**Background**

Colleges, laboratories and small packing shops use light robot arms to pick goods that bruise or scratch, often from trays under low shelves. They need a soft pneumatic two-finger gripper that reaches out sideways from under the wrist. A small machining and rubber workshop will sell it from its catalogue. Its toolroom can build few new moulds, and one fitter assembles with hand tools.

**Goals**

- Hold an 80 g part, 25 to 35 mm across, at a friction of 0.5, with up to twice its weight acting in a lift.
- Grip at least 35 mm out from the wrist axis.
- Run 60 cycles a minute, and last 500,000 grips.
- Fingers have no folds that trap dirt.
- The user can change a worn finger with hexagon keys.
- A test gauge can be connected to one finger while all air tubes stay in place.

**Constraints**

- 500 a year, at a catalogue price under €450.
- Robot side: ISO 9409-1-31.5-4-M5. The adapter has a spigot 15 mm across and 4 mm long, and three M5 screws, at the front and both sides, that enter 5 to 6.5 mm.
- Air comes from an existing controller: up to 1 bar, relief at 1.1 bar, and an adjustable vacuum. It has a supply and a return line for each finger, in 6 × 4 mm tube. Tubes leave on the side away from the fingers.
- No burst below 3 bar.
- Without tubes: at most 80 mm wide, 32 mm high below the robot face, and 55 mm from wrist axis to fingertips.
- At most 400 g.
- Indoor use, with splashes and daily wiping with a mild alkaline cleaner.

The designer's answer:

## What the lift and the air demand

1. **Each pad must press with 1.6 N.** At twice its weight the part pulls with 0.08 × 9.81 × 2 = 1.57 N, and two pads at a friction of 0.5 need that force each. The pad is 27.6 mm ahead of the point where the finger effectively bends, and 29 mm once it has closed on a 25 mm part, so the finger needs up to 0.046 N m. I rate it at 0.072 N m, with a peak of 0.107. The estimated pad force at 1 bar is 2.5 N on a 25 mm part and 3.8 N on a 35 mm part.

2. **Air tries to push each finger off.** The chamber's mouth is 13.7 × 13.4 mm with 3.5 mm corners, or 173 mm². That gives 17 N at 1 bar and 52 N at 3 bar.

## Reaching sideways under a low shelf

3. **A flat stack, with the air connections behind.** The fingers leave between two plates: 6 + 15 + 7 = 28 mm high. Fittings underneath would add 23.1 mm with their release rings and break the 32 mm limit. The M5 circle and its holes span 36.5 mm, so 42 mm plates leave 2.75 mm of metal outside them. The upper plate is 7 mm thick, for screws that enter 6.5 mm.

4. **Finger roots at 45°.** Side by side and pointing ahead, two 19 mm roots would fill 38 of the 42 mm and leave 4 mm between them. Turned out by 45°, they let hollow palms face each other. The tip pads stand 39.2 mm apart, 2.1 mm clear of each side of a 35 mm part. The ribs stand closer together towards the hub, so a square part that wide can reach only about 13 mm behind the middle of the pads.

5. **Stainless outside, aluminium inside.** Alkaline cleaner attacks anodised aluminium, so both exposed plates are stainless 303, which machines more cheaply than 304. The hub core is aluminium 6061. Its 11 cm³ in stainless would add about 59 g and take the gripper past 400 g. The hub encloses it except for the last 4.5 mm of its tail, which cleaner can reach from below.

## A smooth finger that still curls

6. **A wound chamber, not bellows.** Bellows bend easily but have the folds that the brief rules out. A plain smooth tube balloons: 0.1 × 13.7 / (2 × 1.5) = 0.46 MPa in its walls is close to the stiffness of such soft silicone. So I control which walls may stretch.

7. **Four layers.** A 0.6 mm silicone liner holds the air. A glass tape, 10 × 0.1 mm, keeps the palm's length. Polyester monofilament, 0.3 mm at a pitch of 0.8, stops swelling; each side of a turn carries about 0.1 × 13.7 × 0.8 / 2 = 0.55 N. A silicone skin covers it all. The back can lengthen and the palm cannot, so the finger curls inward. Pressure acts 7.4 mm from the tape and gives 0.1 × 173 × 7.4 = 128 N mm at the root, before the stretching back takes its share. Under light vacuum the monofilament's turns hold the back up as hoops; soft spun thread could not.

8. **One finger for both sides.** It is symmetrical about mid-height, so the left finger is the right one turned over. This saves two moulds and serves the price. Three ribs, 1.5 mm high, and a solid tip form the gripping face.

## Holding soft fingers on hard metal

9. **A trapped collar.** A band would hold the finger by friction alone, on a spigot wetted for assembly. Instead a steel collar is moulded into the root, and its tabs stand in slots in both plates. At 3 bar each tab takes 26 N over 10 × 1.2 mm below the slot's lead-in, or 2.2 MPa. The collar also squeezes the liner's bead against the spigot by 25%, which makes the air seal.

10. **Beds and lips carry the weight.** Each finger carries 0.8 N across its bending direction in the lift. Its root lies in beds 1 mm deep in both plates, and a 3 mm lip bears on their rims after 0.05 mm of play.

## Joining air without losing the squeeze

11. **A separate hub core.** Spigots in one piece with the upper plate would not let the plates close on the collar tabs from above and below. The core carries both spigots and their galleries. An M4 screw draws its tail against the manifold, metal to metal, and squeezes two face O-rings by 27%. The rings stand 0.4 mm proud. The manifold comes down 0.4 mm behind its place, so it only just clears them, and a 0.6 mm chamfer leads it past.

12. **A rigid stop.** The manifold's boss seats on the lower plate's post, so the M8 screw's force passes through steel and the soft parts get a fixed squeeze.

13. **Returns and test point.** The left return leaves the core through an elbow. The same port on the right is plugged as the gauge point, on the chamber's side of the O-ring. The right return therefore runs through the manifold, at the price of two drillings and two plugs.

14. **A split hub.** Two like silicone halves close round the tightened elbows. They are squeezed by 0.15 mm against each plate to keep splashes out.

## Making 500 a year

- Manifold plate: milled from flat bar; beds, slots, boss and seal face share one set-up.
- Lower plate: turned with its post and thread in one chucking, then milled.
- Hub core: milled, tapped and anodised.
- Liner: injection moulded round a core that narrows from the mouth, so it draws out.
- Finger skin: moulded over the wound liner, parting at mid-height.
- Hub halves: compression moulded in one mould.
- Collar: laser-cut and tumbled, so that no edge cuts the liner.
- Bought: screws, dowel, O-rings, plugs, tape, thread, tubes and push-in fittings. The supply fittings have long 7.3 mm necks, which pass the low fitting's release ring.

## Assembly and service

1. Press the plugs and the cartridge fitting into the manifold.
2. On a mandrel, fit tape and collar to each liner, wind it and mould the skin.
3. Screw the elbows into the bare core, push on the fingers and fit the O-rings.
4. Put the dowel and lower hub half on the lower plate, then the core, then the upper half.
5. Lower the manifold, tighten the tail screw to 1.5 N m, then the central screw to 10 N m.
6. Fit the supply fittings, blanking plug and tubes.

A finger change reverses steps 5 and 4, and the finger then pulls off its spigot. The gripper must first leave its adapter, because the central screw's head lies in the robot face.

## Check against the brief

- 80 g at twice its weight: to be tested; 2.5 to 3.8 N estimated against 1.57 N.
- Grip point: met, 41.4 mm out against 35.
- 60 cycles a minute: to be tested; a full 38° stroke at 200°/s takes 0.19 s.
- 500,000 grips: to be tested.
- No folds in the fingers: met; the ribs are 1.5 mm high.
- Finger change with keys: met, off the robot; 3 and 6 mm keys undo the two screws.
- Gauge point: met, on the right finger; its 6 mm push-in port carries no air tube.
- Robot interface: met; 4.5 mm is free for the 4 mm spigot, and the threads are 7 mm deep.
- Controller lines and tube direction: met; four sockets for 6 mm tube face away from the fingers.
- 3 bar without bursting: to be tested.
- Size: met; 69.2 mm wide (limit 80), 28 high (32), 47 to the fingertips at rest and 48.5 as they swing shut (55).
- Mass: met, about 353 g of the 400 allowed, with short tubes (191 + 69 + 48 + 31 + 14). That is above my first budget of 316 g.
- Splashes and cleaner: to be tested at the squeezed joints; open at the core's tail, where both hub halves, which share a mould, must be extended to cover the aluminium.
- 500 a year with few moulds and one fitter: three moulds; the winding time is to be tested in a first batch.
- Price: not costed; parts, moulds and labour must be added up against €450 before release. The shared moulds, stainless 303 and bought fittings serve it.

These weak spots stay open:

- A 15 mm part gets only about 1.4 N, so its payload falls to about 70 g. Wet goods at a friction of 0.3 need 2.6 N, so the narrower ones are derated too.
- The controller's vacuum must be set no deeper than 0.1 bar, or the finger's back may cave in. The buyer has yet to confirm that it can be limited there.
- If the air fails, the fingers open and drop the part. I must ask the buyer whether a drop can do harm; if so, valves that trap the air in the fingers are needed.

design.py (build123d, millimetres) builds the pieces and their assembly, and ends with product, the parts list, where each made piece names the folder of its shop programs. Its other words: bodies: what moves as one, the first standing still; joins: how the copies of a body hold; joints: a tree, each at 0 in the pose drawn; flexible: thin and springy; order: each copy with the way it comes from, and how far; show: about six seconds of the product at work; stands: false if it is held, hung or bolted down; mounted: what a wall, door or bench holds; along: threaded on before the wire is fixed; flexes: a piece that bends as the hinge; bends: pressed aside as the other moves; part_of: the larger machine; in_place: wound, tied or threaded where it sits; yearly: how many are made in a year; spec: the ratings, loads, sizes and flows of such a product; drives: what moves each axis; tools: tool points with their payload; tolerances: datums, sizes and fits that matter, by piece.

FILE: design.py
"""Soft pneumatic two-finger gripper: two thread-wound silicone fingers in a round hub, between a manifold plate and a lower plate."""

import math

from build123d import *


# The stack. Z runs up the central screw, and the fingers point to -Y.
PLATE_D = 42
LOWER_T = 6
HUB_H = 15
UPPER_T = 7
UNDER = LOWER_T + HUB_H  # underside of the upper plate
TOP = UNDER + UPPER_T
MID = LOWER_T + HUB_H / 2  # height of the seam, the fingers' axes and the air ways
EDGE = 0.4  # broken edges
LEAD_IN = 0.6
PILOT_PLAY = 0.04  # comes off the post, and twice off the boss

# Manifold plate
RIM_CHAMFER = 1
BLOCK_W = 44
BLOCK_FRONT, BLOCK_REAR = 14.5, 32.5
SHOULDER_R = 6
WAIST_R = 2.7  # a little over the cutter's
SHOULDER_END = BLOCK_FRONT - WAIST_R  # the shoulders run out in the waist
EDGE_SWEEP, EDGE_RUN_OUT = 35, 2.5  # the block's broken front edges follow the shoulders by this angle, and run out
# Robot face: the user's adapter has a spigot for the 15 H7 counterbore, and three M5 screws, 5 to 6.5 deep, on the circle of ISO 9409-1-31.5-4-M5.
MOUNT_PCD, MOUNT_D = 31.5, 5
MOUNT_ANGLES = (0, 180, 270)
MOUTH = 0.5  # chamfer at the holes of the robot face
COUNTERBORE_D, COUNTERBORE_DEPTH = 15, 9.5
CLEARANCE_D = 9
BOSS_D, BOSS_H = 19, 4  # carries the screw's head, and centres the hub core
RECESS_W, RECESS_R, SEAL_FACE = 36, 3.2, 18  # takes the tail of the hub core
DRAW = 0.4  # the plate comes down this far behind its place, clear of the O-rings, and the tail screw draws it home
TAIL_SCREW_D, TAIL_SCREW_L = 4, 16  # ISO 4762, tightened to 1.5 N m
TAIL_HEAD_D, TAIL_HEAD_H, TAIL_HEAD_KEY, TAIL_KEY_DEPTH = 7, 4, 3, 2.2
TAIL_CLEARANCE_D, TAIL_COUNTERBORE_D, TAIL_COUNTERBORE_DEPTH = 4.8, 8.6, 5
BED_START, BED_W, BED_R, BED_DEPTH = 13.6, 15.5, 2.6, 1  # in both plates, for each finger's root
SLOT_L, SLOT_W, SLOT_DEPTH, SLOT_PLAY, SLOT_LEAD_IN = 12.6, 2.8, 1.8, 0.3, 0.3  # in each bed, for the collar's tab

# Air ways
PORT_X = 11
PORT_D, PORT_PITCH, PORT_DRILL = 5, 0.8, 4.2  # M5 x 0.8 ports for push-in fittings
PORT_THREAD, PORT_DEPTH = 5.2, 6.6
ORIFICE_D = 2.5
LOW_PORT_X, LOW_PORT_Z = -16, 6
CARTRIDGE_D, CARTRIDGE_SEAT = 9, 9  # H7 bore for the cartridge fitting
WELL_D, WELL_DEPTH = 7, 13  # behind the cartridge
CROSS_D, CROSS_Y, CROSS_Z, RISER_Y = 4.8, 21.6, 7.5, 22.5  # join the low port to the right finger's port
CROSS_DEPTH = BLOCK_W / 2 - LOW_PORT_X - 1.5  # ends in the well
PLUG_D, PLUG_L, PLUG_SEAT, PLUG_PRESS = 5, 4, 4.5, 0.03  # plugs in reamed seats close the cross drilling and its riser
DRILL_POINT = 140

# Lower plate
POST_D = 15
POST_TOP = UNDER - BOSS_H  # the rigid stop of the stack
POST_THREAD, POST_DRILL_D, POST_DRILL_DEPTH = 12.5, 6.8, 14.5
RELIEF_D, RELIEF_DEPTH = 8.4, 3  # takes the run-out of the central screw's thread, so that its head seats
PLATE_FLAT = SEAL_FACE - 0.3  # clears the block
DOWEL_D, DOWEL_L, DOWEL_Y, DOWEL_SUNK = 3, 8, -11, 3.5  # ISO 2338
DOWEL_PRESS, DOWEL_PLAY = 0.03, 0.2

# Central screw, DIN 6912, tightened to 10 N m
SCREW_D, SCREW_PITCH, SCREW_L = 8, 1.25, 12
HEAD_D, HEAD_H, HEAD_R, HEAD_KEY, KEY_DEPTH = 13, 5, 0.8, 6, 4
HEAD_TURN = 55  # where the socket stands when the screw is tight

# Finger, in its own frame: X runs out from the screw's axis, and Y towards the finger's back.
FINGER_ANGLE = 45  # of each finger's X, from straight ahead
FINGER_H, FINGER_EDGE_R = 16.4, 0.8
BACK_CENTRE, BACK_R, HEEL_ANGLE = (24.5, -12.5), 24.5, 120
PALM_CENTRE, PALM_R = (26, -32.5), 26
TIP_CENTRE, TIP_R = (47, -11.5), 5.5
RIBS, FIRST_RIB, RIB_STEP = 3, 10, 13  # degrees along the palm
RIB_R, RIB_H, RIB_BLEND = 2.2, 1.5, 1
LIP_W, LIP_H, LIP_EDGE_R, LIP_BLEND, LIP_PLAY = 3, 1, 0.7, 0.8, 0.05
LIP_ENDS, LIP_CORNER_R = (-8, 12.5), 1
SEAM_H, SEAM_PROUD = 0.3, 0.15
HINGE = (21, 1.5)  # the finger curls along its chamber
OPENS, CLOSES = 1, 38  # under vacuum and under pressure

# Air chamber. The winding keeps it from swelling and the tape keeps the palm's length, so pressure stretches the back and curls the finger.
# Under vacuum the winding's turns are the hoops that keep the back from caving in: the thread is a monofilament
BACK_WALL, PALM_WALL, SIDE_WALL = 1.5, 3, 1.5  # liner, winding and skin together
CHAMBER_BACK, CHAMBER_BACK_R, CHAMBER_END_R, CHAMBER_EDGE_R = 10.2, 22, 3.8, 3.5
LINER_WALL = 0.6
THREAD_D, THREAD_PITCH, WINDING_END = 0.3, 0.8, 34
TAPE_W, TAPE_T, TAPE_WRAP = 10, 0.1, 6

# Finger root: the chamber's mouth, at its full size, is clamped on a spigot by a collar that is moulded in
CORE_FACE = 15  # the root seats here
CHAMBER_PALM = PALM_CENTRE[1] + PALM_R + PALM_WALL
NECK_Y = (CHAMBER_BACK + CHAMBER_PALM) / 2
SPIGOT_W, SPIGOT_H = CHAMBER_BACK - CHAMBER_PALM, FINGER_H - 2 * SIDE_WALL
SPIGOT_L, SPIGOT_BORE = 5, 5
BEAD = 0.2  # squeezed flat, 25% of bead and wall
ROOT_SIDES, ROOT_R = (-6.5, LIP_ENDS[1]), 1.5
FLANGE_T = 1  # behind the collar
COLLAR_T, COLLAR_RIM = 1.5, 1.2
TAB_W, TAB_H, TAB_R = 10, 1.5, 0.8
COLLAR_BACK = CORE_FACE + FLANGE_T
COLLAR_FRONT = COLLAR_BACK + COLLAR_T

# Hub: two like halves that meet on the seam, so that they close round the elbows when these are tight
HUB_D = 41.6
FLOOR_T, FLOOR_GAP = 0.6, 0.1  # each floor lies free of the core
PIP_D, PIP_H, PIP_AT = 3, 0.25, (11, -6.5)  # two on each floor; with the sill they hold the core midway between the plates
SILL_W, SILL_END = 1.5, 13.5  # a rib as high as the pips, which closes round the core's tail
HUB_END = 16  # its two ends are tucked into the block
HUB_SQUEEZE = 0.15  # of its wall into each plate, 2% in all, and of the fingers' roots all round, which shuts these joints
HUB_PLAY = 0.1
FLOOR_TOP = FLOOR_T - HUB_H / 2

# Hub core
CORE_W, CORE_SIDE_END, CORE_NOSE, CORE_CORNER_R = 36, 6, 17, 0.7
SEAT_X = 17  # a flat for each elbow, 10 across
SEAT_FRONT = CORE_W / 2 - CORE_FACE / math.cos(math.radians(FINGER_ANGLE))  # it starts at the finger's face
TAIL_W, TAIL_START, TAIL_BLEND = 31, 10, 5.5
CORE_TOP, CORE_BOTTOM = -FLOOR_TOP - FLOOR_GAP, FLOOR_TOP + FLOOR_GAP
BOSS_SEAT = POST_TOP - MOUTH - MID  # floor of the slot that guides the boss
GALLERY_D, GALLERY_DEPTH = 3.5, 25.5  # from the tail to each spigot
SPIGOT_DRILL_DEPTH = 8.5
ELBOW_PORT_THREAD, ELBOW_PORT_DEPTH = 6.9, 8.1  # into the gallery, with a flat bottom that keeps off the post's bore
TAIL_THREAD, TAIL_DRILL_D, TAIL_DRILL_DEPTH = 7.6, 3.3, 8.7
O_RING_BORE, O_RING_CORD, O_RING_POCKET = 4, 1.5, 1.1  # squeezed by 27% when tail and seal face meet
POCKET_D, POCKET_ANGLE = 7.2, 76  # at the floor of a dovetail, which keeps the O-ring in
POCKET_MOUTH = POCKET_D - 2 * O_RING_POCKET / math.tan(math.radians(POCKET_ANGLE))
DOWEL_HOLE_DEPTH = 4.5

# Fittings and tubes
TUBE_D, TUBE_BORE = 6, 4
STUD_L = 4
RING_D, RING_T, RING_GAP = 10.2, 2.3, 0.3  # release rings
SLEEVE_D, SLEEVE_L, BARB_D, BARB_L = 7, 2, 7.7, 0.8  # each ring snaps into its fitting
COLLET_BITE = 0.3  # the sleeve is a collet, and bites into the tube
SEAL_D, SEAL_T, SEAL_SQUEEZE = 6.5, 1, 0.2  # under each M5 shoulder
FITTING_L, FITTING_D, FITTING_HEX, FITTING_HEX_L = 20.5, 8.8, 9, 6.5
FITTING_NECK_D, FITTING_NECK_L, FITTING_INSERT = 7.3, 8, 13
CARTRIDGE_L, CARTRIDGE_PRESS, CARTRIDGE_INSERT = 2.5, 0.02, 13
GROOVE_AT, GROOVE_W, GROOVE_DEPTH, GROOVE_CORD = 2.4, 1.4, 0.8, 1  # the O-rings that come on cartridge and plugs
ELBOW_Y, ELBOW_D, ELBOW_STEM, ELBOW_LEG = 2.5, 9, 12.5, 4.5
BAND_L, BAND_SPIGOT_D = 0.6, 7.9
ELBOW_HEX, ELBOW_FOOT_L, ELBOW_INSERT = 7, 3.5, 6.2  # the hub's wall closes on the stud's hexagon
BLANK_HEAD_D, BLANK_HEAD_L = 8, 4
BENDS = {  # radius and angle of each bend
    "left supply": ((30, 25), (58, 39)),
    "right supply": ((102, 49),),
    "left return": ((30, 17), (115, 26)),
    "right return": ((30, 16), (72, 39)),
}

UP = (Align.CENTER, Align.CENTER, Align.MIN)
DOWN = (Align.CENTER, Align.CENTER, Align.MAX)
SIDES = (-1, 1)
DRILLING_MOUTHS = (Location((BLOCK_W / 2, CROSS_Y, CROSS_Z), (0, 90, 0)), Location((PORT_X, RISER_Y, 0), (180, 0, 0)))
ELBOW_SEATS = [Location((side * SEAT_X, ELBOW_Y, 0), (0, side * 90, 0)) for side in SIDES]


def finger_point(side, x, y):
    """Where a point of a finger's own frame lies in the gripper's plan."""
    a = math.radians(FINGER_ANGLE)
    return side * (x * math.sin(a) + y * math.cos(a)), y * math.sin(a) - x * math.cos(a)


def finger_place(side, z=0):
    """A finger's frame. The left finger is the right one, turned over."""
    return Pos(0, 0, z) * Rot(0, 0 if side > 0 else 180, 0) * Rot(0, 0, FINGER_ANGLE - 90)


def across_neck(x):
    """The plane across a finger's neck at x."""
    return Plane((x, NECK_Y, 0), x_dir=(0, 1, 0), z_dir=(1, 0, 0))


def neck_section(grown=0):
    """The spigot's section, grown all round."""
    with BuildSketch(mode=Mode.PRIVATE) as section:
        RectangleRounded(SPIGOT_W + 2 * grown, SPIGOT_H + 2 * grown, CHAMBER_EDGE_R + grown)
    return section.sketch


def drilled(d, depth):
    """A drilled hole with its point, from z = 0 down."""
    point = d / 2 / math.tan(math.radians(DRILL_POINT / 2))
    with BuildPart(mode=Mode.PRIVATE) as hole:
        with BuildSketch(Plane.XZ):
            Polygon((0, 0), (0, -depth - point), (d / 2, -depth), (d / 2, 0), align=None)
        revolve(axis=Axis.Z)
    return hole.part


def rims(part, radius, z):
    """The round edges of that radius at that height."""
    return [e for e in part.edges().filter_by(GeomType.CIRCLE) if abs(e.radius - radius) < 1e-3 and abs(e.arc_center.Z - z) < 1e-3]


def plate_outline():
    """The upper plate's plan: a disc that runs through a waist into the block."""
    with BuildSketch(mode=Mode.PRIVATE) as plan:
        Circle(PLATE_D / 2)
        with Locations((0, BLOCK_FRONT)):
            Rectangle(BLOCK_W, BLOCK_REAR - BLOCK_FRONT, align=(Align.CENTER, Align.MIN))
        fillet([v for v in plan.vertices() if abs(v.Y - BLOCK_FRONT) < 1e-3 and abs(v.X) < BLOCK_W / 2 - 1], WAIST_R)
    return plan.sketch


def block_outline():
    """The block's plan below the plate, with the recess for the hub core."""
    with BuildSketch(mode=Mode.PRIVATE) as plan:
        with Locations((0, BLOCK_FRONT)):
            Rectangle(BLOCK_W, BLOCK_REAR - BLOCK_FRONT, align=(Align.CENTER, Align.MIN))
        RectangleRounded(RECESS_W, 2 * SEAL_FACE, RECESS_R, mode=Mode.SUBTRACT)
    return plan.sketch


def bed_outline(side, grown=0):
    """The bed for a finger's root, alike in both plates, grown all round. It runs out through the rim, under the lip."""
    with BuildSketch(mode=Mode.PRIVATE) as bed:
        with Locations(finger_point(side, BED_START + PLATE_D / 4, NECK_Y)):
            RectangleRounded(BED_W + 2 * grown, PLATE_D / 2 + 2 * grown, BED_R + grown, rotation=side * FINGER_ANGLE)
    return bed.sketch


def tab_slots(grown=0):
    """A slot for each collar's tab, alike in both plates. Its outer flank keeps the finger on its spigot."""
    with BuildSketch(mode=Mode.PRIVATE) as slots:
        for side in SIDES:
            with Locations(finger_point(side, COLLAR_FRONT + SLOT_PLAY - SLOT_W / 2, NECK_Y)):
                SlotOverall(SLOT_L + 2 * grown, SLOT_W + 2 * grown, rotation=side * FINGER_ANGLE)
    return slots.sketch


def root_seats():
    """What is cut from a plate for both fingers, from z = 0 down: beds, slots and their lead-ins."""
    with BuildPart(mode=Mode.PRIVATE) as seats:
        for side in SIDES:
            extrude(bed_outline(side), -BED_DEPTH)
        extrude(tab_slots(), -BED_DEPTH - SLOT_DEPTH)
        with BuildSketch(Plane.XY.offset(-BED_DEPTH)):
            add(tab_slots(SLOT_LEAD_IN))
        extrude(amount=-SLOT_LEAD_IN, taper=45)
    return seats.part


def front_edge():
    """What is broken off the block's right front edge: up the side and round the shoulder."""
    with BuildPart(mode=Mode.PRIVATE) as bevel:
        with BuildLine(Plane.XZ.offset(-BLOCK_FRONT)):
            Line((BLOCK_W / 2, 0), (BLOCK_W / 2, TOP - SHOULDER_R))
            shoulder = CenterArc((BLOCK_W / 2 - SHOULDER_R, TOP - SHOULDER_R), SHOULDER_R, 0, EDGE_SWEEP)
            Line(shoulder @ 1, shoulder @ 1 + shoulder % 1 * EDGE_RUN_OUT)
        with BuildSketch():
            with Locations((BLOCK_W / 2, BLOCK_FRONT)):
                Polygon((-2 * EDGE, -EDGE), (EDGE, -EDGE), (EDGE, 2 * EDGE), align=None)
        sweep()
    return bevel.part


def make_manifold_plate():
    rear = Plane((0, BLOCK_REAR, 0), x_dir=(-1, 0, 0), z_dir=(0, 1, 0))
    with BuildPart() as plate:
        with BuildSketch(Plane.XY.offset(UNDER)):
            add(plate_outline())
        extrude(amount=UPPER_T)
        chamfer([e for e in plate.edges().group_by(Axis.Z)[-1] if e.center().Y < BLOCK_FRONT + 1e-3], RIM_CHAMFER)
        with BuildSketch():
            add(block_outline())
        extrude(amount=UNDER)
        chamfer([e for e in plate.edges().group_by(Axis.Z)[0] if BLOCK_FRONT + 1 < e.center().Y < SEAL_FACE + 1e-3 and abs(e.center().X) < RECESS_W / 2 + 1e-3], LEAD_IN)
        # shoulders
        with BuildSketch(rear):
            with Locations((0, TOP - SHOULDER_R)):
                Rectangle(BLOCK_W, SHOULDER_R, align=(Align.CENTER, Align.MIN))
                SlotOverall(BLOCK_W, 2 * SHOULDER_R, mode=Mode.SUBTRACT)
        extrude(amount=SHOULDER_END - BLOCK_REAR, mode=Mode.SUBTRACT)
        add([front_edge(), front_edge().mirror(Plane.YZ)], mode=Mode.SUBTRACT)
        # boss, and the central screw's hole
        with Locations((0, 0, UNDER)):
            Cylinder(BOSS_D / 2 - PILOT_PLAY, BOSS_H, align=DOWN)
        chamfer(rims(plate, BOSS_D / 2 - PILOT_PLAY, POST_TOP), EDGE)
        with Locations((0, 0, TOP)):
            CounterBoreHole(CLEARANCE_D / 2, COUNTERBORE_D / 2, COUNTERBORE_DEPTH, TOP - POST_TOP)
            with Locations(*[Vector(MOUNT_PCD / 2, 0).rotate(Axis.Z, a) for a in MOUNT_ANGLES]):
                Hole(MOUNT_D / 2, UPPER_T)
        chamfer(rims(plate, COUNTERBORE_D / 2, TOP) + rims(plate, MOUNT_D / 2, TOP), MOUTH)
        with Locations(Location((0, 0, UNDER), (0, 180, 0))):
            add(root_seats(), mode=Mode.SUBTRACT)
        # supply ports
        with Locations(rear):
            with Locations(*[(side * PORT_X, MID) for side in SIDES]):
                Cylinder(PORT_D / 2, PORT_THREAD, align=DOWN, mode=Mode.SUBTRACT)
                add(drilled(PORT_DRILL, PORT_DEPTH), mode=Mode.SUBTRACT)
                Cylinder(ORIFICE_D / 2, BLOCK_REAR - SEAL_FACE, align=DOWN, mode=Mode.SUBTRACT)
            # tail screw
            with Locations((0, MID)):
                CounterBoreHole(TAIL_CLEARANCE_D / 2, TAIL_COUNTERBORE_D / 2, TAIL_COUNTERBORE_DEPTH, BLOCK_REAR - SEAL_FACE)
            # low port
            with Locations((-LOW_PORT_X, LOW_PORT_Z)):
                CounterSinkHole(CARTRIDGE_D / 2, CARTRIDGE_D / 2 + EDGE, CARTRIDGE_SEAT, 90)
                Cylinder(WELL_D / 2, WELL_DEPTH, align=DOWN, mode=Mode.SUBTRACT)
        # cross drilling from the right side, and riser from below
        for mouth, depth in zip(DRILLING_MOUTHS, (CROSS_DEPTH, MID)):
            with Locations(mouth):
                CounterSinkHole(PLUG_D / 2, PLUG_D / 2 + EDGE, PLUG_SEAT, 90)
                add(drilled(CROSS_D, depth), mode=Mode.SUBTRACT)
    return plate.part


def make_lower_plate():
    post_r = (POST_D - PILOT_PLAY) / 2
    with BuildPart() as plate:
        Cylinder(PLATE_D / 2, LOWER_T, align=UP)
        chamfer(plate.edges().filter_by(GeomType.CIRCLE), EDGE)
        Cylinder(post_r, POST_TOP, align=UP)
        chamfer(rims(plate, post_r, POST_TOP), LEAD_IN)
        split(bisect_by=Plane.XZ.offset(-PLATE_FLAT))
        with Locations((0, 0, LOWER_T)):
            add(root_seats(), mode=Mode.SUBTRACT)
        with Locations((0, 0, POST_TOP)):
            CounterSinkHole(SCREW_D / 2, RELIEF_D / 2 + EDGE, POST_THREAD, 90)
            add(drilled(RELIEF_D, RELIEF_DEPTH), mode=Mode.SUBTRACT)
            add(drilled(POST_DRILL_D, POST_DRILL_DEPTH), mode=Mode.SUBTRACT)
        with Locations((0, DOWEL_Y, LOWER_T)):
            add(drilled(DOWEL_D - DOWEL_PRESS, DOWEL_SUNK + 1), mode=Mode.SUBTRACT)
    return plate.part


def core_outline(grown=0):
    """The hub core's plan, grown all round: a nose, a face for each finger, the sides and the tail."""
    a = math.radians(FINGER_ANGLE)
    face, nose, side, tail = CORE_FACE + grown, CORE_NOSE + grown, CORE_W / 2 + grown, TAIL_W / 2 + grown
    right = [((face - nose * math.cos(a)) / math.sin(a), -nose), (side, (side * math.sin(a) - face) / math.cos(a)),
             (side, CORE_SIDE_END), (tail, TAIL_START), (tail, SEAL_FACE + grown)]
    with BuildSketch(mode=Mode.PRIVATE) as plan:
        Polygon(*right, *[(-x, y) for x, y in reversed(right)], align=None)
        fillet(plan.vertices().filter_by_position(Axis.Y, TAIL_START, TAIL_START), TAIL_BLEND - grown)
        fillet(plan.vertices().group_by(Axis.Y)[-1], CORE_CORNER_R + grown)
    return plan.sketch


def boss_slot(grown=0):
    """Guides the manifold's boss from side to side, and lets it be drawn forward."""
    with BuildSketch(mode=Mode.PRIVATE) as slot:
        with Locations((0, DRAW / 2)):
            SlotCenterToCenter(2 * DRAW, BOSS_D + 2 * grown, rotation=90)
    return slot.sketch


def make_hub_core():
    tail = Plane((0, SEAL_FACE, 0), x_dir=(-1, 0, 0), z_dir=(0, 1, 0))
    with BuildPart() as core:
        with BuildSketch(Plane.XY.offset(CORE_BOTTOM)):
            add(core_outline())
        extrude(amount=CORE_TOP - CORE_BOTTOM)
        with BuildSketch(Plane.XY.offset(BOSS_SEAT)):
            add(boss_slot())
        extrude(amount=CORE_TOP - BOSS_SEAT, mode=Mode.SUBTRACT)
        chamfer(core.faces().sort_by(Axis.Z)[-1].inner_wires()[0].edges(), EDGE)
        Hole(POST_D / 2)
        chamfer(rims(core, POST_D / 2, CORE_BOTTOM), EDGE)
        with Locations(Location((0, DOWEL_Y, CORE_BOTTOM), (180, 0, 0))):
            add(drilled(DOWEL_D + DOWEL_PLAY, DOWEL_HOLE_DEPTH), mode=Mode.SUBTRACT)
        # elbows' seats and ports
        with Locations(*[(side * (SEAT_X + CORE_W / 2), SEAT_FRONT) for side in SIDES]):
            Box(CORE_W, CORE_W, HUB_H, align=(Align.CENTER, Align.MIN, Align.CENTER), mode=Mode.SUBTRACT)
        with Locations(*ELBOW_SEATS):
            Cylinder(PORT_D / 2, ELBOW_PORT_THREAD, align=DOWN, mode=Mode.SUBTRACT)
            Cylinder(PORT_DRILL / 2, ELBOW_PORT_DEPTH, align=DOWN, mode=Mode.SUBTRACT)
        # spigots
        for side in SIDES:
            root = Plane(finger_place(side) * across_neck(CORE_FACE).location)
            with BuildSketch(root):
                add(neck_section())
            extrude(amount=SPIGOT_L)
            chamfer(core.faces().sort_by(Axis(root.origin, root.z_dir))[-1].edges(), LEAD_IN)
            with Locations(root.offset(SPIGOT_L)):
                add(drilled(SPIGOT_BORE, SPIGOT_DRILL_DEPTH), mode=Mode.SUBTRACT)
        # tail: the screw's thread between the two galleries
        with Locations(tail):
            Cylinder(TAIL_SCREW_D / 2, TAIL_THREAD, align=DOWN, mode=Mode.SUBTRACT)
            add(drilled(TAIL_DRILL_D, TAIL_DRILL_DEPTH), mode=Mode.SUBTRACT)
            with Locations(*[(side * PORT_X, 0) for side in SIDES]):
                Cone(POCKET_D / 2, POCKET_MOUTH / 2, O_RING_POCKET, align=DOWN, mode=Mode.SUBTRACT)
                add(drilled(GALLERY_D, GALLERY_DEPTH), mode=Mode.SUBTRACT)
    return core.part


def hub_outline():
    """The hub follows the upper plate's rim and waist, a little inside them."""
    inset = (PLATE_D - HUB_D) / 2
    waist_x = math.sqrt((PLATE_D / 2 + WAIST_R) ** 2 - (BLOCK_FRONT - WAIST_R) ** 2) - WAIST_R - inset
    with BuildSketch(mode=Mode.PRIVATE) as plan:
        Circle(HUB_D / 2)
        Rectangle(2 * waist_x, HUB_D, align=(Align.CENTER, Align.MIN))
        fillet([v for v in plan.vertices() if abs(abs(v.X) - waist_x) < 1e-3 and v.Y < BLOCK_FRONT], WAIST_R + inset)
    return plan.sketch


def root_outline(grown=0):
    """A finger root's plan from the core's face outward, grown to both sides."""
    with BuildSketch(mode=Mode.PRIVATE) as plan:
        with Locations((CORE_FACE, sum(ROOT_SIDES) / 2)):
            RectangleRounded(PLATE_D, ROOT_SIDES[1] - ROOT_SIDES[0] + 2 * grown, ROOT_R + grown, align=(Align.MIN, Align.CENTER))
    return plan.sketch


def make_hub():
    """The lower half: a wall on a floor. Turned over, it is the upper half."""
    behind = (Align.CENTER, Align.MIN, Align.CENTER)
    with BuildPart() as hub:
        extrude(hub_outline(), -HUB_H / 2 - HUB_SQUEEZE)
        with BuildSketch():
            add(hub_outline())
            offset(amount=SEAM_PROUD)
        extrude(amount=-SEAM_H / 2)
        for z, amount in ((FLOOR_TOP, HUB_H), (-HUB_H / 2, -HUB_SQUEEZE)):
            with BuildSketch(Plane.XY.offset(z)):
                add(core_outline(HUB_PLAY))
            extrude(amount=amount, mode=Mode.SUBTRACT)
        with Locations(*[(side * PIP_AT[0], PIP_AT[1], FLOOR_TOP) for side in SIDES]):
            Cylinder(PIP_D / 2, PIP_H, align=UP)
        with BuildSketch(Plane.XZ.offset(-SILL_END)):
            Rectangle(TAIL_W + 2 * HUB_PLAY, -FLOOR_TOP, align=(Align.CENTER, Align.MAX))
            Rectangle(TAIL_W + 2 * (HUB_PLAY - PIP_H), -FLOOR_TOP - PIP_H, align=(Align.CENTER, Align.MAX), mode=Mode.SUBTRACT)
        extrude(amount=SILL_W)
        with Locations((0, HUB_END)):
            Box(HUB_D, HUB_D, 2 * HUB_H, align=behind, mode=Mode.SUBTRACT)
        with Locations((0, SILL_END)):
            Box(TAIL_W + 2 * HUB_PLAY, HUB_D, 2 * HUB_H, align=behind, mode=Mode.SUBTRACT)
        # a gate for each finger's root: the fingers are moulded apart, so that their cores can be drawn
        for side in SIDES:
            extrude(finger_place(side) * root_outline(-HUB_SQUEEZE), HUB_H, both=True, mode=Mode.SUBTRACT)
        Hole(BOSS_D / 2 + 2 * DRAW)
        with Locations((0, DOWEL_Y)):
            Hole(DOWEL_D / 2 + DOWEL_PLAY)
        with Locations((0, ELBOW_Y)):
            Cylinder(ELBOW_HEX / 2, 2 * HUB_D, rotation=(0, 90, 0), mode=Mode.SUBTRACT)
    return hub.part


def back_normal():
    """Square to the straight part of the finger's back."""
    along = Vector(TIP_CENTRE) - Vector(BACK_CENTRE)
    return along.normalized().rotate(Axis.Z, math.degrees(math.acos((BACK_R - TIP_R) / along.length)))


def finger_outline(grown=0):
    """The finger's plan, grown all round: a round back that runs on a tangent into the tip, and a hollow, ribbed palm."""
    back, tip, palm = Vector(BACK_CENTRE), Vector(TIP_CENTRE), Vector(PALM_CENTRE)
    back_r, tip_r, palm_r = BACK_R + grown, TIP_R + grown, PALM_R - grown
    normal = back_normal()
    heel = back + Vector(back_r, 0).rotate(Axis.Z, HEEL_ANGLE)
    with BuildSketch(mode=Mode.PRIVATE) as plan:
        with BuildLine():
            RadiusArc(heel, back + normal * back_r, back_r)
            Polyline(back + normal * back_r, tip + normal * tip_r, tip, palm, heel)
        make_face()
        with Locations(palm):
            Circle(palm_r, mode=Mode.SUBTRACT)
            with PolarLocations(PALM_R + RIB_R - RIB_H, RIBS, 90 - FIRST_RIB, -RIB_STEP * (RIBS - 1), endpoint=True):
                Circle(RIB_R + grown)
        with Locations(Location(tip, HEEL_ANGLE)):
            Circle(tip_r)
        fillet([v for v in plan.vertices() if palm_r - RIB_H < (Vector(v) - palm).length < palm_r + 1e-3 and v.X > palm.X], RIB_BLEND - grown)
    return plan.sketch


def chamber_outline(grown=0):
    """The chamber's plan, grown all round: straight from its mouth, then narrowing between back and palm to a round end."""
    palm, normal = Vector(PALM_CENTRE), back_normal()
    palm_r, end_r, back_y = PALM_R + PALM_WALL - grown, CHAMBER_END_R + grown, CHAMBER_BACK + grown
    reach = (Vector(BACK_CENTRE) - palm).dot(normal) + BACK_R - BACK_WALL - CHAMBER_END_R
    ray = normal.rotate(Axis.Z, math.degrees(math.acos(reach / (palm_r + end_r))))
    end = palm + ray * (palm_r + end_r)
    back_end = end + normal * end_r
    knee = Vector(back_end.X - (back_y - back_end.Y) * normal.Y / normal.X, back_y)
    with BuildSketch(mode=Mode.PRIVATE) as plan:
        with BuildLine():
            back = FilletPolyline((CORE_FACE, back_y), knee, back_end, radius=CHAMBER_BACK_R + grown)
            TangentArc(back_end, end - ray * end_r, tangent=back_end - knee)
            RadiusArc(end - ray * end_r, palm + Vector(0, palm_r), -palm_r)
            Polyline(palm + Vector(0, palm_r), (CORE_FACE, palm.Y + palm_r), (CORE_FACE, back_y))
        make_face()
    return plan.sketch


def chamber(grown=0):
    """The air chamber, grown all round. No section is larger than its mouth, so the finger slides off the mould's core."""
    with BuildPart(mode=Mode.PRIVATE) as room:
        extrude(chamber_outline(grown), SPIGOT_H / 2 + grown, both=True)
        fillet([e for e in room.edges().filter_by(Plane.XY) if e.center().X > CORE_FACE + 1e-3], CHAMBER_EDGE_R + grown)
    return room.part


def make_palm_tape():
    """It runs from the mouth along the palm, and round the liner's end."""
    with BuildPart() as tape:
        add(chamber(LINER_WALL))
        with Locations(PALM_CENTRE):
            Cylinder(PALM_R + PALM_WALL + TAPE_WRAP, TAPE_W, mode=Mode.INTERSECT)
        add(chamber(LINER_WALL - TAPE_T), mode=Mode.SUBTRACT)
    return tape.part


def liner_blank():
    """The liner's outside, with a shallow bed for the tape."""
    with BuildPart(mode=Mode.PRIVATE) as liner:
        add(chamber(LINER_WALL))
        with Locations(PALM_CENTRE):
            Cylinder(PALM_R + PALM_WALL + TAPE_WRAP, TAPE_W, mode=Mode.SUBTRACT)
        add(chamber(LINER_WALL - TAPE_T))
    return liner.part


def liner_hollow():
    """The chamber, less the sealing bead under the collar."""
    with BuildPart(mode=Mode.PRIVATE) as hollow:
        add(chamber())
        extrude(across_neck(COLLAR_BACK) * neck_section(LINER_WALL), COLLAR_T, mode=Mode.SUBTRACT)
        for x, grown in ((COLLAR_BACK, 0), (COLLAR_BACK + COLLAR_T / 3, -BEAD), (COLLAR_FRONT - COLLAR_T / 3, -BEAD), (COLLAR_FRONT, 0)):
            with BuildSketch(across_neck(x)):
                add(neck_section(grown))
        loft(ruled=True)
    return hollow.part


def make_finger_liner():
    with BuildPart() as liner:
        add(liner_blank())
        add(liner_hollow(), mode=Mode.SUBTRACT)
    return liner.part


def winding_room():
    """The winding runs from the collar to the liner's end."""
    with BuildPart(mode=Mode.PRIVATE) as room:
        add(chamber(LINER_WALL + THREAD_D))
        split(bisect_by=across_neck(COLLAR_FRONT))
        split(bisect_by=Plane(Location(PALM_CENTRE, -WINDING_END) * Plane.YZ.location), keep=Keep.BOTTOM)
    return room.part


def make_finger_winding():
    with BuildPart() as winding:
        add(winding_room())
        add(chamber(LINER_WALL), mode=Mode.SUBTRACT)
    return winding.part


def collar_outline(grown=0):
    """A ring round the liner with a tab for each plate, grown all round."""
    with BuildSketch(mode=Mode.PRIVATE) as outline:
        add(neck_section(LINER_WALL + COLLAR_RIM + grown))
        RectangleRounded(TAB_W + 2 * grown, HUB_H + 2 * (BED_DEPTH + TAB_H + grown), TAB_R + grown)
    return outline.sketch


def make_collar():
    with BuildPart() as collar:
        with BuildSketch():
            add(collar_outline())
            add(neck_section(LINER_WALL), mode=Mode.SUBTRACT)
        extrude(amount=COLLAR_T)
    return collar.part


def lip_outline(grown=0):
    """The lip hugs the rims of both plates. Its plan, grown all round."""
    with BuildSketch(mode=Mode.PRIVATE) as plan:
        with Locations(Rot(0, 0, 180)):
            Circle(PLATE_D / 2 + LIP_W + grown)
            Circle(PLATE_D / 2 + LIP_PLAY - grown, mode=Mode.SUBTRACT)
        with Locations((0, LIP_ENDS[0] - grown)):
            Rectangle(PLATE_D, LIP_ENDS[1] - LIP_ENDS[0] + 2 * grown, align=(Align.MIN, Align.MIN), mode=Mode.INTERSECT)
        fillet(plan.vertices(), LIP_CORNER_R + grown)
    return plan.sketch


def finger_blank():
    """The finger's outside."""
    with BuildPart(mode=Mode.PRIVATE) as finger:
        extrude(finger_outline(), FINGER_H / 2, both=True)
        fillet(finger.edges().filter_by(Plane.XY), FINGER_EDGE_R)
        Cylinder(PLATE_D / 2 + LIP_W / 2, 2 * HUB_H, mode=Mode.SUBTRACT)
        with BuildPart() as lip:
            extrude(lip_outline(), FINGER_H / 2 + LIP_H, both=True)
            fillet(lip.edges().filter_by(Plane.XY), LIP_EDGE_R)
        fillet(finger.edges(Select.NEW), LIP_BLEND)
        # the seam runs on over the lip, into the hub's
        with BuildSketch():
            add(finger_outline(SEAM_PROUD))
            Circle(PLATE_D / 2 + LIP_W / 2, mode=Mode.SUBTRACT)
            add(lip_outline(SEAM_PROUD))
        extrude(amount=SEAM_H / 2, both=True)
        # the root fills the gate in the hub, and the beds in both plates
        with BuildPart():
            extrude(root_outline(), HUB_H / 2 + HUB_SQUEEZE, both=True)
            with Locations((CORE_FACE, NECK_Y)):
                Box(PLATE_D, BED_W, HUB_H + 2 * (BED_DEPTH + HUB_SQUEEZE), align=(Align.MIN, Align.CENTER, Align.CENTER))
            Cylinder(PLATE_D / 2 + LIP_W / 3, 2 * HUB_H, mode=Mode.INTERSECT)
    return finger.part


def finger_insert():
    """What stands in the skin's mould: the liner on its mandrel, with tape, winding and collar."""
    with BuildPart(mode=Mode.PRIVATE) as insert:
        add([chamber(LINER_WALL), winding_room()])
        extrude(across_neck(COLLAR_BACK) * collar_outline(), COLLAR_T)
    return insert.part


def make_finger():
    with BuildPart() as finger:
        add(finger_blank())
        add(finger_insert(), mode=Mode.SUBTRACT)
    return finger.part


def make_screw():
    with BuildPart() as screw:
        Cylinder(HEAD_D / 2, HEAD_H, align=UP)
        fillet(rims(screw, HEAD_D / 2, HEAD_H), HEAD_R)
        Cylinder(SCREW_D / 2, SCREW_L, align=DOWN)
        chamfer(rims(screw, SCREW_D / 2, -SCREW_L), LEAD_IN)
        with BuildSketch(Plane.XY.offset(HEAD_H)):
            RegularPolygon(HEAD_KEY / 2, 6, major_radius=False)
        extrude(amount=-KEY_DEPTH, mode=Mode.SUBTRACT)
    return screw.part


def make_tail_screw():
    with BuildPart() as screw:
        Cylinder(TAIL_HEAD_D / 2, TAIL_HEAD_H, align=UP)
        Cylinder(TAIL_SCREW_D / 2, TAIL_SCREW_L, align=DOWN)
        chamfer(rims(screw, TAIL_HEAD_D / 2, TAIL_HEAD_H) + rims(screw, TAIL_SCREW_D / 2, -TAIL_SCREW_L), EDGE)
        with BuildSketch(Plane.XY.offset(TAIL_HEAD_H)):
            RegularPolygon(TAIL_HEAD_KEY / 2, 6, major_radius=False)
        extrude(amount=-TAIL_KEY_DEPTH, mode=Mode.SUBTRACT)
    return screw.part


def groove(bore):
    """The O-ring's groove on a part that is pressed into that bore."""
    with BuildPart(mode=Mode.PRIVATE) as room:
        with BuildSketch(Plane.XY.offset(-GROOVE_AT)):
            Circle(bore / 2 + GROOVE_DEPTH)
            Circle(bore / 2 - GROOVE_DEPTH, mode=Mode.SUBTRACT)
        extrude(amount=GROOVE_W / 2, both=True)
    return room.part


def make_groove_seal(bore):
    with BuildPart() as ring:
        with Locations((0, 0, -GROOVE_AT)):
            Torus((bore - GROOVE_DEPTH) / 2, GROOVE_CORD / 2)
    return ring.part


def make_drilling_plug():
    radius = (PLUG_D + PLUG_PRESS) / 2
    with BuildPart() as plug:
        Cylinder(radius, PLUG_L, align=DOWN)
        chamfer(rims(plug, radius, -PLUG_L), EDGE)
        add(groove(PLUG_D), mode=Mode.SUBTRACT)
    return plug.part


def make_dowel():
    with BuildPart() as dowel:
        Cylinder(DOWEL_D / 2, DOWEL_L, align=UP)
        chamfer(dowel.edges().filter_by(GeomType.CIRCLE), DOWEL_D / 10)
    return dowel.part


def make_o_ring():
    with BuildPart() as ring:
        Torus((O_RING_BORE + O_RING_CORD) / 2, O_RING_CORD / 2)
    return ring.part


def make_thread_seal():
    with BuildPart() as seal:
        with BuildSketch(Plane.XY.offset(-SEAL_SQUEEZE)):
            Circle(SEAL_D / 2)
            Circle(PORT_D / 2, mode=Mode.SUBTRACT)
        extrude(amount=SEAL_T)
    return seal.part


def stud(foot_d, foot_l):
    """An M5 stud under its shoulder, with the room for its seal."""
    with BuildPart(mode=Mode.PRIVATE) as part:
        Cylinder(foot_d / 2, foot_l, align=UP)
        Cylinder(SEAL_D / 2, SEAL_T - SEAL_SQUEEZE, align=UP, mode=Mode.SUBTRACT)
        with Locations((0, 0, foot_l)):
            Cylinder(PORT_D / 2, foot_l + STUD_L, align=DOWN)
        chamfer(rims(part, PORT_D / 2, -STUD_L), MOUTH)
        Hole(ORIFICE_D / 2)
    return part.part


def tube_socket(insert):
    """The room for a tube, and for the release ring's sleeve and barb, from z = 0 down."""
    with BuildPart(mode=Mode.PRIVATE) as socket:
        Cylinder(TUBE_D / 2, insert - RING_GAP - RING_T, align=DOWN)
        Cylinder(SLEEVE_D / 2, SLEEVE_L, align=DOWN)
        with Locations((0, 0, BARB_L - SLEEVE_L)):
            Cylinder(BARB_D / 2, BARB_L + RING_GAP, align=DOWN)
    return socket.part


def make_fitting_body():
    with BuildPart() as body:
        with BuildSketch(Plane.XY.offset(FITTING_L)):
            RegularPolygon(FITTING_HEX / 2, 6, major_radius=False)
        extrude(amount=-FITTING_HEX_L)
        with BuildPart(mode=Mode.INTERSECT) as corners:
            with Locations((0, 0, FITTING_L)):
                Cylinder(FITTING_HEX * 0.6, FITTING_HEX_L, align=DOWN)
            chamfer(corners.edges().filter_by(GeomType.CIRCLE), FITTING_HEX * 0.11)
        with Locations((0, 0, FITTING_NECK_L)):
            Cylinder(FITTING_D / 2, FITTING_L - FITTING_NECK_L, align=UP)
        chamfer(rims(body, FITTING_D / 2, FITTING_NECK_L), LEAD_IN)
        Hole(ORIFICE_D / 2)
        add(stud(FITTING_NECK_D, FITTING_NECK_L))
        with Locations((0, 0, FITTING_L)):
            add(tube_socket(FITTING_INSERT), mode=Mode.SUBTRACT)
    return body.part


def make_cartridge_body():
    radius = (CARTRIDGE_D + CARTRIDGE_PRESS) / 2
    with BuildPart() as body:
        with Locations((0, 0, CARTRIDGE_L)):
            Cylinder(radius, CARTRIDGE_L + CARTRIDGE_SEAT, align=DOWN)
            chamfer(body.edges().filter_by(GeomType.CIRCLE), EDGE)
            Hole(TUBE_BORE / 2)
            add(tube_socket(CARTRIDGE_INSERT), mode=Mode.SUBTRACT)
        add(groove(CARTRIDGE_D), mode=Mode.SUBTRACT)
    return body.part


def make_release_ring():
    with BuildPart() as ring:
        with Locations((0, 0, RING_GAP)):
            Cylinder(RING_D / 2, RING_T, align=UP)
            fillet(ring.edges().filter_by(GeomType.CIRCLE), MOUTH)
            Cylinder(SLEEVE_D / 2, RING_GAP + SLEEVE_L, align=DOWN)
        with Locations((0, 0, -SLEEVE_L)):
            Cone(SLEEVE_D / 2, BARB_D / 2, BARB_L, align=UP)
        Hole((TUBE_D - COLLET_BITE) / 2)
        Cylinder(TUBE_D / 2, RING_GAP + RING_T, align=UP, mode=Mode.SUBTRACT)
    return ring.part


def make_elbow_stud():
    with BuildPart() as part:
        add(stud(ELBOW_D, ELBOW_FOOT_L))
        with BuildSketch():
            RegularPolygon(ELBOW_HEX / 2, 6, major_radius=False)
        extrude(amount=ELBOW_STEM, both=True, mode=Mode.INTERSECT)
        Cylinder(PORT_D / 2, ELBOW_FOOT_L + STUD_L, align=UP)
        Hole(ORIFICE_D / 2)
    return part.part


def make_elbow_body():
    corner = Location((0, 0, ELBOW_STEM), (-90, 0, 0))
    with BuildPart() as body:
        with Locations((0, 0, ELBOW_STEM)):
            Cylinder(ELBOW_D / 2, ELBOW_STEM - ELBOW_FOOT_L, align=DOWN)
            Sphere(ELBOW_D / 2)
        with Locations(corner):
            Cylinder(ELBOW_D / 2, ELBOW_LEG, align=UP)
            Cylinder(TUBE_BORE / 2, ELBOW_LEG, align=UP, mode=Mode.SUBTRACT)
        Cylinder(PORT_D / 2, ELBOW_FOOT_L + STUD_L, align=UP, mode=Mode.SUBTRACT)
        Cylinder(ORIFICE_D / 2, ELBOW_STEM + ORIFICE_D / 2, align=UP, mode=Mode.SUBTRACT)
        with Locations(corner * Pos(0, 0, ELBOW_LEG + BAND_L)):
            add(tube_socket(ELBOW_INSERT), mode=Mode.SUBTRACT)
            Cylinder(BAND_SPIGOT_D / 2, SLEEVE_L + RING_GAP, align=DOWN, mode=Mode.SUBTRACT)
    return body.part


def make_elbow_band():
    with BuildPart() as band:
        Cylinder(ELBOW_D / 2, BAND_L, align=DOWN)
        fillet(rims(band, ELBOW_D / 2, 0), EDGE)
        Cylinder(BAND_SPIGOT_D / 2, SLEEVE_L - BARB_L, align=DOWN)
        Hole(SLEEVE_D / 2)
    return band.part


def make_blanking_plug():
    with BuildPart() as plug:
        with Locations((0, 0, RING_GAP)):
            Cylinder(BLANK_HEAD_D / 2, BLANK_HEAD_L, align=UP)
            Cylinder(TUBE_D / 2, RING_GAP + ELBOW_INSERT, align=DOWN)
        chamfer(rims(plug, BLANK_HEAD_D / 2, RING_GAP + BLANK_HEAD_L) + rims(plug, TUBE_D / 2, -ELBOW_INSERT), EDGE)
    return plug.part


def tube_path(insert, bends):
    """From the bottom of the fitting along Y through the release ring's face, and on through the bends."""
    with BuildLine(mode=Mode.PRIVATE) as path:
        run = Line((0, -insert), (0, 0))
        for radius, angle in bends:
            run = JernArc(run @ 1, run % 1, radius, angle)
    return path.wire()


def make_tube(insert, bends):
    with BuildPart() as tube:
        with BuildSketch(Plane.XZ.offset(insert)):
            Circle(TUBE_D / 2)
            Circle(TUBE_BORE / 2, mode=Mode.SUBTRACT)
        sweep(path=tube_path(insert, bends))
    return tube.part

REARWARD = Rot(-90, 0, 0)
RING_L = RING_GAP + RING_T
SUPPLY_PORTS = [Pos(side * PORT_X, BLOCK_REAR, MID) for side in SIDES]
LOW_PORT = Pos(LOW_PORT_X, BLOCK_REAR, LOW_PORT_Z)
ELBOW_PORTS = [Pos(0, 0, MID) * seat for seat in ELBOW_SEATS]
SUPPLY_MOUTHS = [port * Pos(0, FITTING_L) for port in SUPPLY_PORTS]
LOW_MOUTH = LOW_PORT * Pos(0, CARTRIDGE_L)
ELBOW_MOUTHS = [Pos(side * (SEAT_X + ELBOW_STEM), ELBOW_Y + ELBOW_LEG + BAND_L, MID) for side in SIDES]
TUBES = {  # where each tube leaves its release ring, and how deep it is pushed in
    "left supply": (SUPPLY_MOUTHS[0] * Pos(0, RING_L), FITTING_INSERT),
    "right supply": (SUPPLY_MOUTHS[1] * Pos(0, RING_L), FITTING_INSERT),
    "left return": (ELBOW_MOUTHS[0] * Pos(0, RING_L), ELBOW_INSERT),
    "right return": (LOW_MOUTH * Pos(0, RING_L), CARTRIDGE_INSERT),
}

if __name__ == "__main__":
    finger, liner, tape, winding, collar = make_finger(), make_finger_liner(), make_palm_tape(), make_finger_winding(), make_collar()
    hub, o_ring = make_hub(), make_o_ring()
    plug, plug_seal = make_drilling_plug(), make_groove_seal(PLUG_D)
    fitting, ring, seal = make_fitting_body(), make_release_ring(), make_thread_seal()
    elbow_stud, elbow, band = make_elbow_stud(), make_elbow_body(), make_elbow_band()
    tubes = {name: place * make_tube(insert, BENDS[name]) for name, (place, insert) in TUBES.items()}
    assembly = Compound(children=[
        Location() * make_manifold_plate(),  # Manifold plate-1
        Location() * make_lower_plate(),  # Lower plate-1
        Pos(0, 0, MID) * hub,  # Hub-1
        Pos(0, 0, MID) * Rot(0, 180, 0) * hub,  # Hub-2
        Pos(0, 0, MID) * make_hub_core(),  # Hub core-1
        *[finger_place(side, MID) * finger for side in SIDES],  # Finger
        *[finger_place(side, MID) * liner for side in SIDES],  # Finger liner
        *[finger_place(side, MID) * tape for side in SIDES],  # Palm tape
        *[finger_place(side, MID) * winding for side in SIDES],  # Finger winding
        *[finger_place(side, MID) * across_neck(COLLAR_BACK).location * collar for side in SIDES],  # Collar
        *[Pos(side * PORT_X, SEAL_FACE - O_RING_POCKET / 2, MID) * REARWARD * o_ring for side in SIDES],  # O-ring
        Pos(0, 0, TOP - COUNTERBORE_DEPTH) * Rot(0, 0, HEAD_TURN) * make_screw(),  # Central screw-1
        Pos(0, BLOCK_REAR - TAIL_COUNTERBORE_DEPTH, MID) * REARWARD * make_tail_screw(),  # Tail screw-1
        Pos(0, DOWEL_Y, LOWER_T - DOWEL_SUNK) * make_dowel(),  # Dowel-1
        *[mouth * plug for mouth in DRILLING_MOUTHS],  # Drilling plug
        *[mouth * plug_seal for mouth in DRILLING_MOUTHS],  # Drilling plug seal
        *[port * REARWARD * fitting for port in SUPPLY_PORTS],  # Fitting body
        *[port * REARWARD * seal for port in SUPPLY_PORTS],  # Fitting seal
        *[mouth * REARWARD * ring for mouth in SUPPLY_MOUTHS],  # Fitting release ring
        LOW_PORT * REARWARD * make_cartridge_body(),  # Cartridge body-1
        LOW_PORT * REARWARD * make_groove_seal(CARTRIDGE_D),  # Cartridge seal-1
        LOW_MOUTH * REARWARD * ring,  # Cartridge release ring-1
        *[port * elbow_stud for port in ELBOW_PORTS],  # Elbow stud
        *[port * seal for port in ELBOW_PORTS],  # Elbow seal
        *[port * elbow for port in ELBOW_PORTS],  # Elbow body
        *[mouth * REARWARD * band for mouth in ELBOW_MOUTHS],  # Elbow band
        *[mouth * REARWARD * ring for mouth in ELBOW_MOUTHS],  # Elbow release ring
        ELBOW_MOUTHS[1] * Pos(0, RING_L) * REARWARD * make_blanking_plug(),  # Blanking plug-1
        tubes["left supply"],  # Left supply tube-1
        tubes["right supply"],  # Right supply tube-1
        tubes["left return"],  # Left return tube-1
        tubes["right return"],  # Right return tube-1
    ])

FITTING = "push-in fitting M5, 6 mm tube, straight, long neck, 10 bar"
CARTRIDGE = f"push-in cartridge fitting, 6 mm tube, for a bore {CARTRIDGE_D} x {CARTRIDGE_SEAT}, 10 bar"
ELBOW = "push-in elbow M5, 6 mm tube, compact, 10 bar"
PLUG = f"press-in sealing plug with O-ring, {PLUG_D} x {PLUG_L}, 10 bar"
STUD_THREAD = [{"male": True, "d": PORT_D, "pitch": PORT_PITCH, "from": [0, 0, 0], "to": [0, 0, -STUD_L]}]
RING_FINISH = "#c4bfb4 plastic"
HINGES = {"left finger": (-1, 1), "right finger": (1, 2)}
LAYERS = ("Finger liner", "Palm tape", "Finger winding")


def tube_piece(finish):
    return {"bought": "polyurethane air tube 6 x 4, 10 bar, cut to length", "material": "TPU", "finish": finish, "tube": TUBE_D}


def tube_end(name):
    """A point in the bore, just inside a tube's free end."""
    place, insert = TUBES[name]
    return list(place.position + tube_path(insert, BENDS[name]) @ 0.98)


def pad(side):
    """The middle of a fingertip's gripping face."""
    x, y = finger_point(side, *TIP_CENTRE)
    return [x - side * TIP_R, y, MID]


product = {
    "name": "Soft pneumatic two-finger gripper",
    "yearly": 500,
    "pieces": {
        "Manifold plate": {"folder": "manifold_plate", "material": "stainless steel 303", "finish": "brushed stainless steel"},
        "Lower plate": {"folder": "lower_plate", "material": "stainless steel 303", "finish": "brushed stainless steel"},
        "Hub": {"folder": "hub", "material": "silicone", "finish": "#b9b8b5 translucent silicone"},  # 50 Shore A
        "Hub core": {"folder": "hub_core", "material": "aluminium 6061-T6", "finish": "anodised aluminium"},
        "Finger": {"folder": "finger", "material": "silicone", "finish": "translucent white silicone", "flexible": True},  # 15 Shore A
        "Finger liner": {"folder": "finger_liner", "material": "silicone", "finish": "translucent white silicone", "flexible": True},  # 15 Shore A
        "Palm tape": {"bought": f"woven glass tape {TAPE_W} x {TAPE_T}, cut to length", "material": "fabric", "finish": "translucent white", "flexible": True},
        "Finger winding": {"bought": f"clear polyester monofilament thread {THREAD_D}, wound at a pitch of {THREAD_PITCH}", "material": "fabric", "finish": "clear", "flexible": True},
        "Collar": {"folder": "collar", "material": "stainless steel 304", "finish": "stainless steel"},
        "O-ring": {"bought": f"ORING {O_RING_BORE}x{O_RING_CORD}", "material": "rubber NBR"},
        "Central screw": {"bought": "low head socket screw DIN 6912 M8x12, A2, low-strength thread lock", "material": "stainless steel 304", "finish": "stainless steel",
                          "threads": [{"male": True, "d": SCREW_D, "pitch": SCREW_PITCH, "from": [0, 0, 0], "to": [0, 0, -SCREW_L]}]},
        "Tail screw": {"bought": f"ISO4762 M{TAIL_SCREW_D}x{TAIL_SCREW_L}", "material": "stainless steel 304", "finish": "stainless steel"},
        "Dowel": {"bought": f"ISO2338 {DOWEL_D}x{DOWEL_L}", "material": "stainless steel 304", "finish": "stainless steel"},
        "Drilling plug": {"bought": PLUG, "material": "stainless steel 304", "finish": "stainless steel"},
        "Drilling plug seal": {"bought": PLUG, "material": "rubber NBR", "finish": "black rubber"},
        "Fitting body": {"bought": FITTING, "material": "brass", "finish": "nickel", "threads": STUD_THREAD},
        "Fitting seal": {"bought": FITTING, "material": "rubber NBR", "finish": "black rubber"},
        "Fitting release ring": {"bought": FITTING, "material": "acetal (POM)", "finish": RING_FINISH},
        "Cartridge body": {"bought": CARTRIDGE, "material": "brass", "finish": "nickel"},
        "Cartridge seal": {"bought": CARTRIDGE, "material": "rubber NBR", "finish": "black rubber"},
        "Cartridge release ring": {"bought": CARTRIDGE, "material": "acetal (POM)", "finish": RING_FINISH},
        "Elbow stud": {"bought": ELBOW, "material": "brass", "finish": "nickel", "threads": STUD_THREAD},
        "Elbow seal": {"bought": ELBOW, "material": "rubber NBR", "finish": "black rubber"},
        "Elbow body": {"bought": ELBOW, "material": "PBT-GF30", "finish": "#d2cfc8 plastic"},
        "Elbow band": {"bought": ELBOW, "material": "brass", "finish": "nickel"},
        "Elbow release ring": {"bought": ELBOW, "material": "acetal (POM)", "finish": RING_FINISH},
        "Blanking plug": {"bought": "push-in blanking plug, 6 mm", "material": "acetal (POM)", "finish": RING_FINISH},
        "Left supply tube": tube_piece("clear pale blue"),
        "Right supply tube": tube_piece("clear"),
        "Left return tube": tube_piece("clear"),
        "Right return tube": tube_piece("clear pale blue"),
    },
    "bodies": {"frame": [], **{name: [f"{part}-{n}" for part in ("Finger", *LAYERS)] for name, (_, n) in HINGES.items()}},
    "joins": [
        *[[f"{a}-{n}", f"{b}-{n}", how] for n in (1, 2) for a, b, how in (
            ("Finger winding", "Finger liner", "tie"), ("Finger winding", "Palm tape", "tie"), ("Finger", "Finger liner", "overmould"), ("Finger", "Collar", "overmould"))],
        ["Dowel-1", "Lower plate-1", "press"],
        *[[f"Drilling plug-{n}", "Manifold plate-1", "press"] for n in (1, 2)],
        ["Cartridge body-1", "Manifold plate-1", "press"],
        # the fittings come whole; their rings slide to release, and each elbow's body swivels on its stud
        ["Cartridge release ring-1", "Cartridge body-1", "snap"],
        *[[f"{a}-{n}", f"{b}-{n}", how] for n in (1, 2) for a, b, how in (
            ("Fitting release ring", "Fitting body", "snap"), ("Elbow body", "Elbow stud", "press"), ("Elbow band", "Elbow body", "press"), ("Elbow release ring", "Elbow band", "snap"))],
        # each fitting's collet grips what is pushed into it, until its ring is pressed
        ["Left supply tube-1", "Fitting release ring-1", "press"],
        ["Right supply tube-1", "Fitting release ring-2", "press"],
        ["Left return tube-1", "Elbow release ring-1", "press"],
        ["Right return tube-1", "Cartridge release ring-1", "press"],
        ["Blanking plug-1", "Elbow release ring-2", "press"],
    ],
    "joints": [{"name": name, "type": "hinge", "on": "frame", "moves": name, "flexes": f"Finger-{n}", "at": [*finger_point(side, *HINGE), MID], "axis": [0, 0, -side], "range": [-OPENS, CLOSES]}
               for name, (side, n) in HINGES.items()],
    # the layers in each finger bend with it, while their mouth stays between spigot and collar
    "bends": [[f"{layer}-{n}", root] for n in (1, 2) for layer in LAYERS for root in ("Hub core-1", f"Collar-{n}")],
    # Each finger is its own actuator, on its spigot. At 1 bar its push falls as it closes: 3.8 N on a part of 35 mm (peak), 2.5 N on 25 mm (rated), 1.4 N on 15 mm
    "drives": [{"joint": name, "by": ["Hub core-1", f"Finger-{n}"], "rated": 0.072, "peak": 0.107, "speed": 200} for name, (_, n) in HINGES.items()],
    "tools": [{"on": "Finger-1", "at": pad(-1), "payload_kg": 0.08}],  # held between both pads; at a friction of 0.5 the margin is three or more on parts of 25 to 35 mm
    # Supply: air only, from a controller in a cabinet of its own, with a valve for each tube. There is no electric part, and so no cable.
    # Pressure, up to 1 bar, closes a finger and sets its force; the controller's relief valve opens at 1.1. A light vacuum, -0.1 bar, opens it. Each chamber holds 4 cm3.
    # Left finger: left supply tube > port > O-ring > gallery > spigot > chamber; it is vented from the gallery through the elbow and the left return tube.
    # Right finger: the same from the right supply tube; it is vented from its port through riser, cross drilling and cartridge into the right return tube.
    "order": [
        {"group": "manifold", "steps": [
            {"put": ["Manifold plate-1"]},
            {"put": ["Drilling plug-1", "Drilling plug seal-1"], "from": [1, 0, 0], "travel": 10},
            {"put": ["Drilling plug-2", "Drilling plug seal-2"], "from": [0, 0, -1], "travel": 10},
            {"put": ["Cartridge body-1", "Cartridge seal-1", "Cartridge release ring-1"], "from": [0, 1, 0], "travel": 12}]},
        # the liner stays on a mandrel until the skin has cured
        *[{"group": name, "steps": [
            {"put": [f"Finger liner-{n}"]},
            {"put": [f"Palm tape-{n}"], "from": [*finger_point(side, 0, -1), 0], "travel": 15},
            {"put": [f"Collar-{n}"], "along": f"Finger liner-{n}"},  # from the liner's narrow end, which leads it on
            {"put": [f"Finger winding-{n}"], "in_place": "wound"},
            {"put": [f"Finger-{n}"], "in_place": "poured"}]} for name, (side, n) in HINGES.items()],
        {"group": "hand", "steps": [
            {"put": ["Hub core-1"]},
            # the elbows go into the bare core, where a 7 mm spanner reaches their studs from behind
            *[{"put": [f"Elbow {part}-{n}" for part in ("stud", "seal", "body", "band", "release ring")], "from": [side, 0, 0], "travel": 25} for side, n in HINGES.values()],
            *[{"put": [f"@{name}"], "from": [*finger_point(side, 1, 0), 0], "travel": 15} for name, (side, _) in HINGES.items()],
            {"put": ["O-ring-1", "O-ring-2"], "from": [0, 1, 0], "travel": 8}]},
        {"put": ["Lower plate-1"]},
        {"put": ["Dowel-1"], "from": [0, 0, 1], "travel": 20},
        {"put": ["Hub-1"], "from": [0, 0, 1], "travel": 20},
        {"put": ["@hand"], "from": [0, 0, 1], "travel": 25},
        {"put": ["Hub-2"], "from": [0, 0, 1], "travel": 20},
        {"put": ["@manifold"], "path": [[0, DRAW, 0], [0, 0, 30]]},
        {"put": ["Tail screw-1"], "from": [0, 1, 0], "travel": 25},
        {"put": ["Central screw-1"], "from": [0, 0, 1], "travel": 25},
        *[{"put": [f"Fitting {part}-{n}" for part in ("body", "seal", "release ring")], "from": [0, 1, 0], "travel": 15} for n in (1, 2)],
        {"put": ["Blanking plug-1"], "from": [0, 1, 0], "travel": 12},
        *[{"put": [f"{name.capitalize()} tube-1"], "from": [0, 1, 0], "travel": 20} for name in ("right return", "left return", "left supply", "right supply")],
    ],
    "show": [{"move": dict.fromkeys(HINGES, angle), "seconds": seconds} for angle, seconds in ((-OPENS, 1), (CLOSES, 1.5), (CLOSES, 0.5), (-OPENS, 1), (CLOSES / 2, 1), (0, 1))],
    "stands": False,
    "mounted": ["Manifold plate-1"],
    "part_of": "robot arm",
    "tolerances": {
        "Manifold plate": {"features": [{"at": [COUNTERBORE_D / 2, 0, TOP - COUNTERBORE_DEPTH / 2], "size": "H7"}]},  # the adapter's pilot
        "Hub core": {"features": [{"at": [side * PORT_X, SEAL_FACE - O_RING_POCKET, O_RING_BORE / 2 + O_RING_CORD / 2], "place": 0.05, "ra": 0.8} for side in SIDES]},  # the O-rings' seats
    },
    "spec": {
        "grams": 316,
        "mates": [["Manifold plate-1", f"PCD {MOUNT_PCD}"]],
        "flows": [{"of": "air", "bar": 1, "in": tube_end(f"{hand} supply"), "out": tube_end(f"{hand} return"), "bore": 2.4} for hand in ("left", "right")],
    },
}
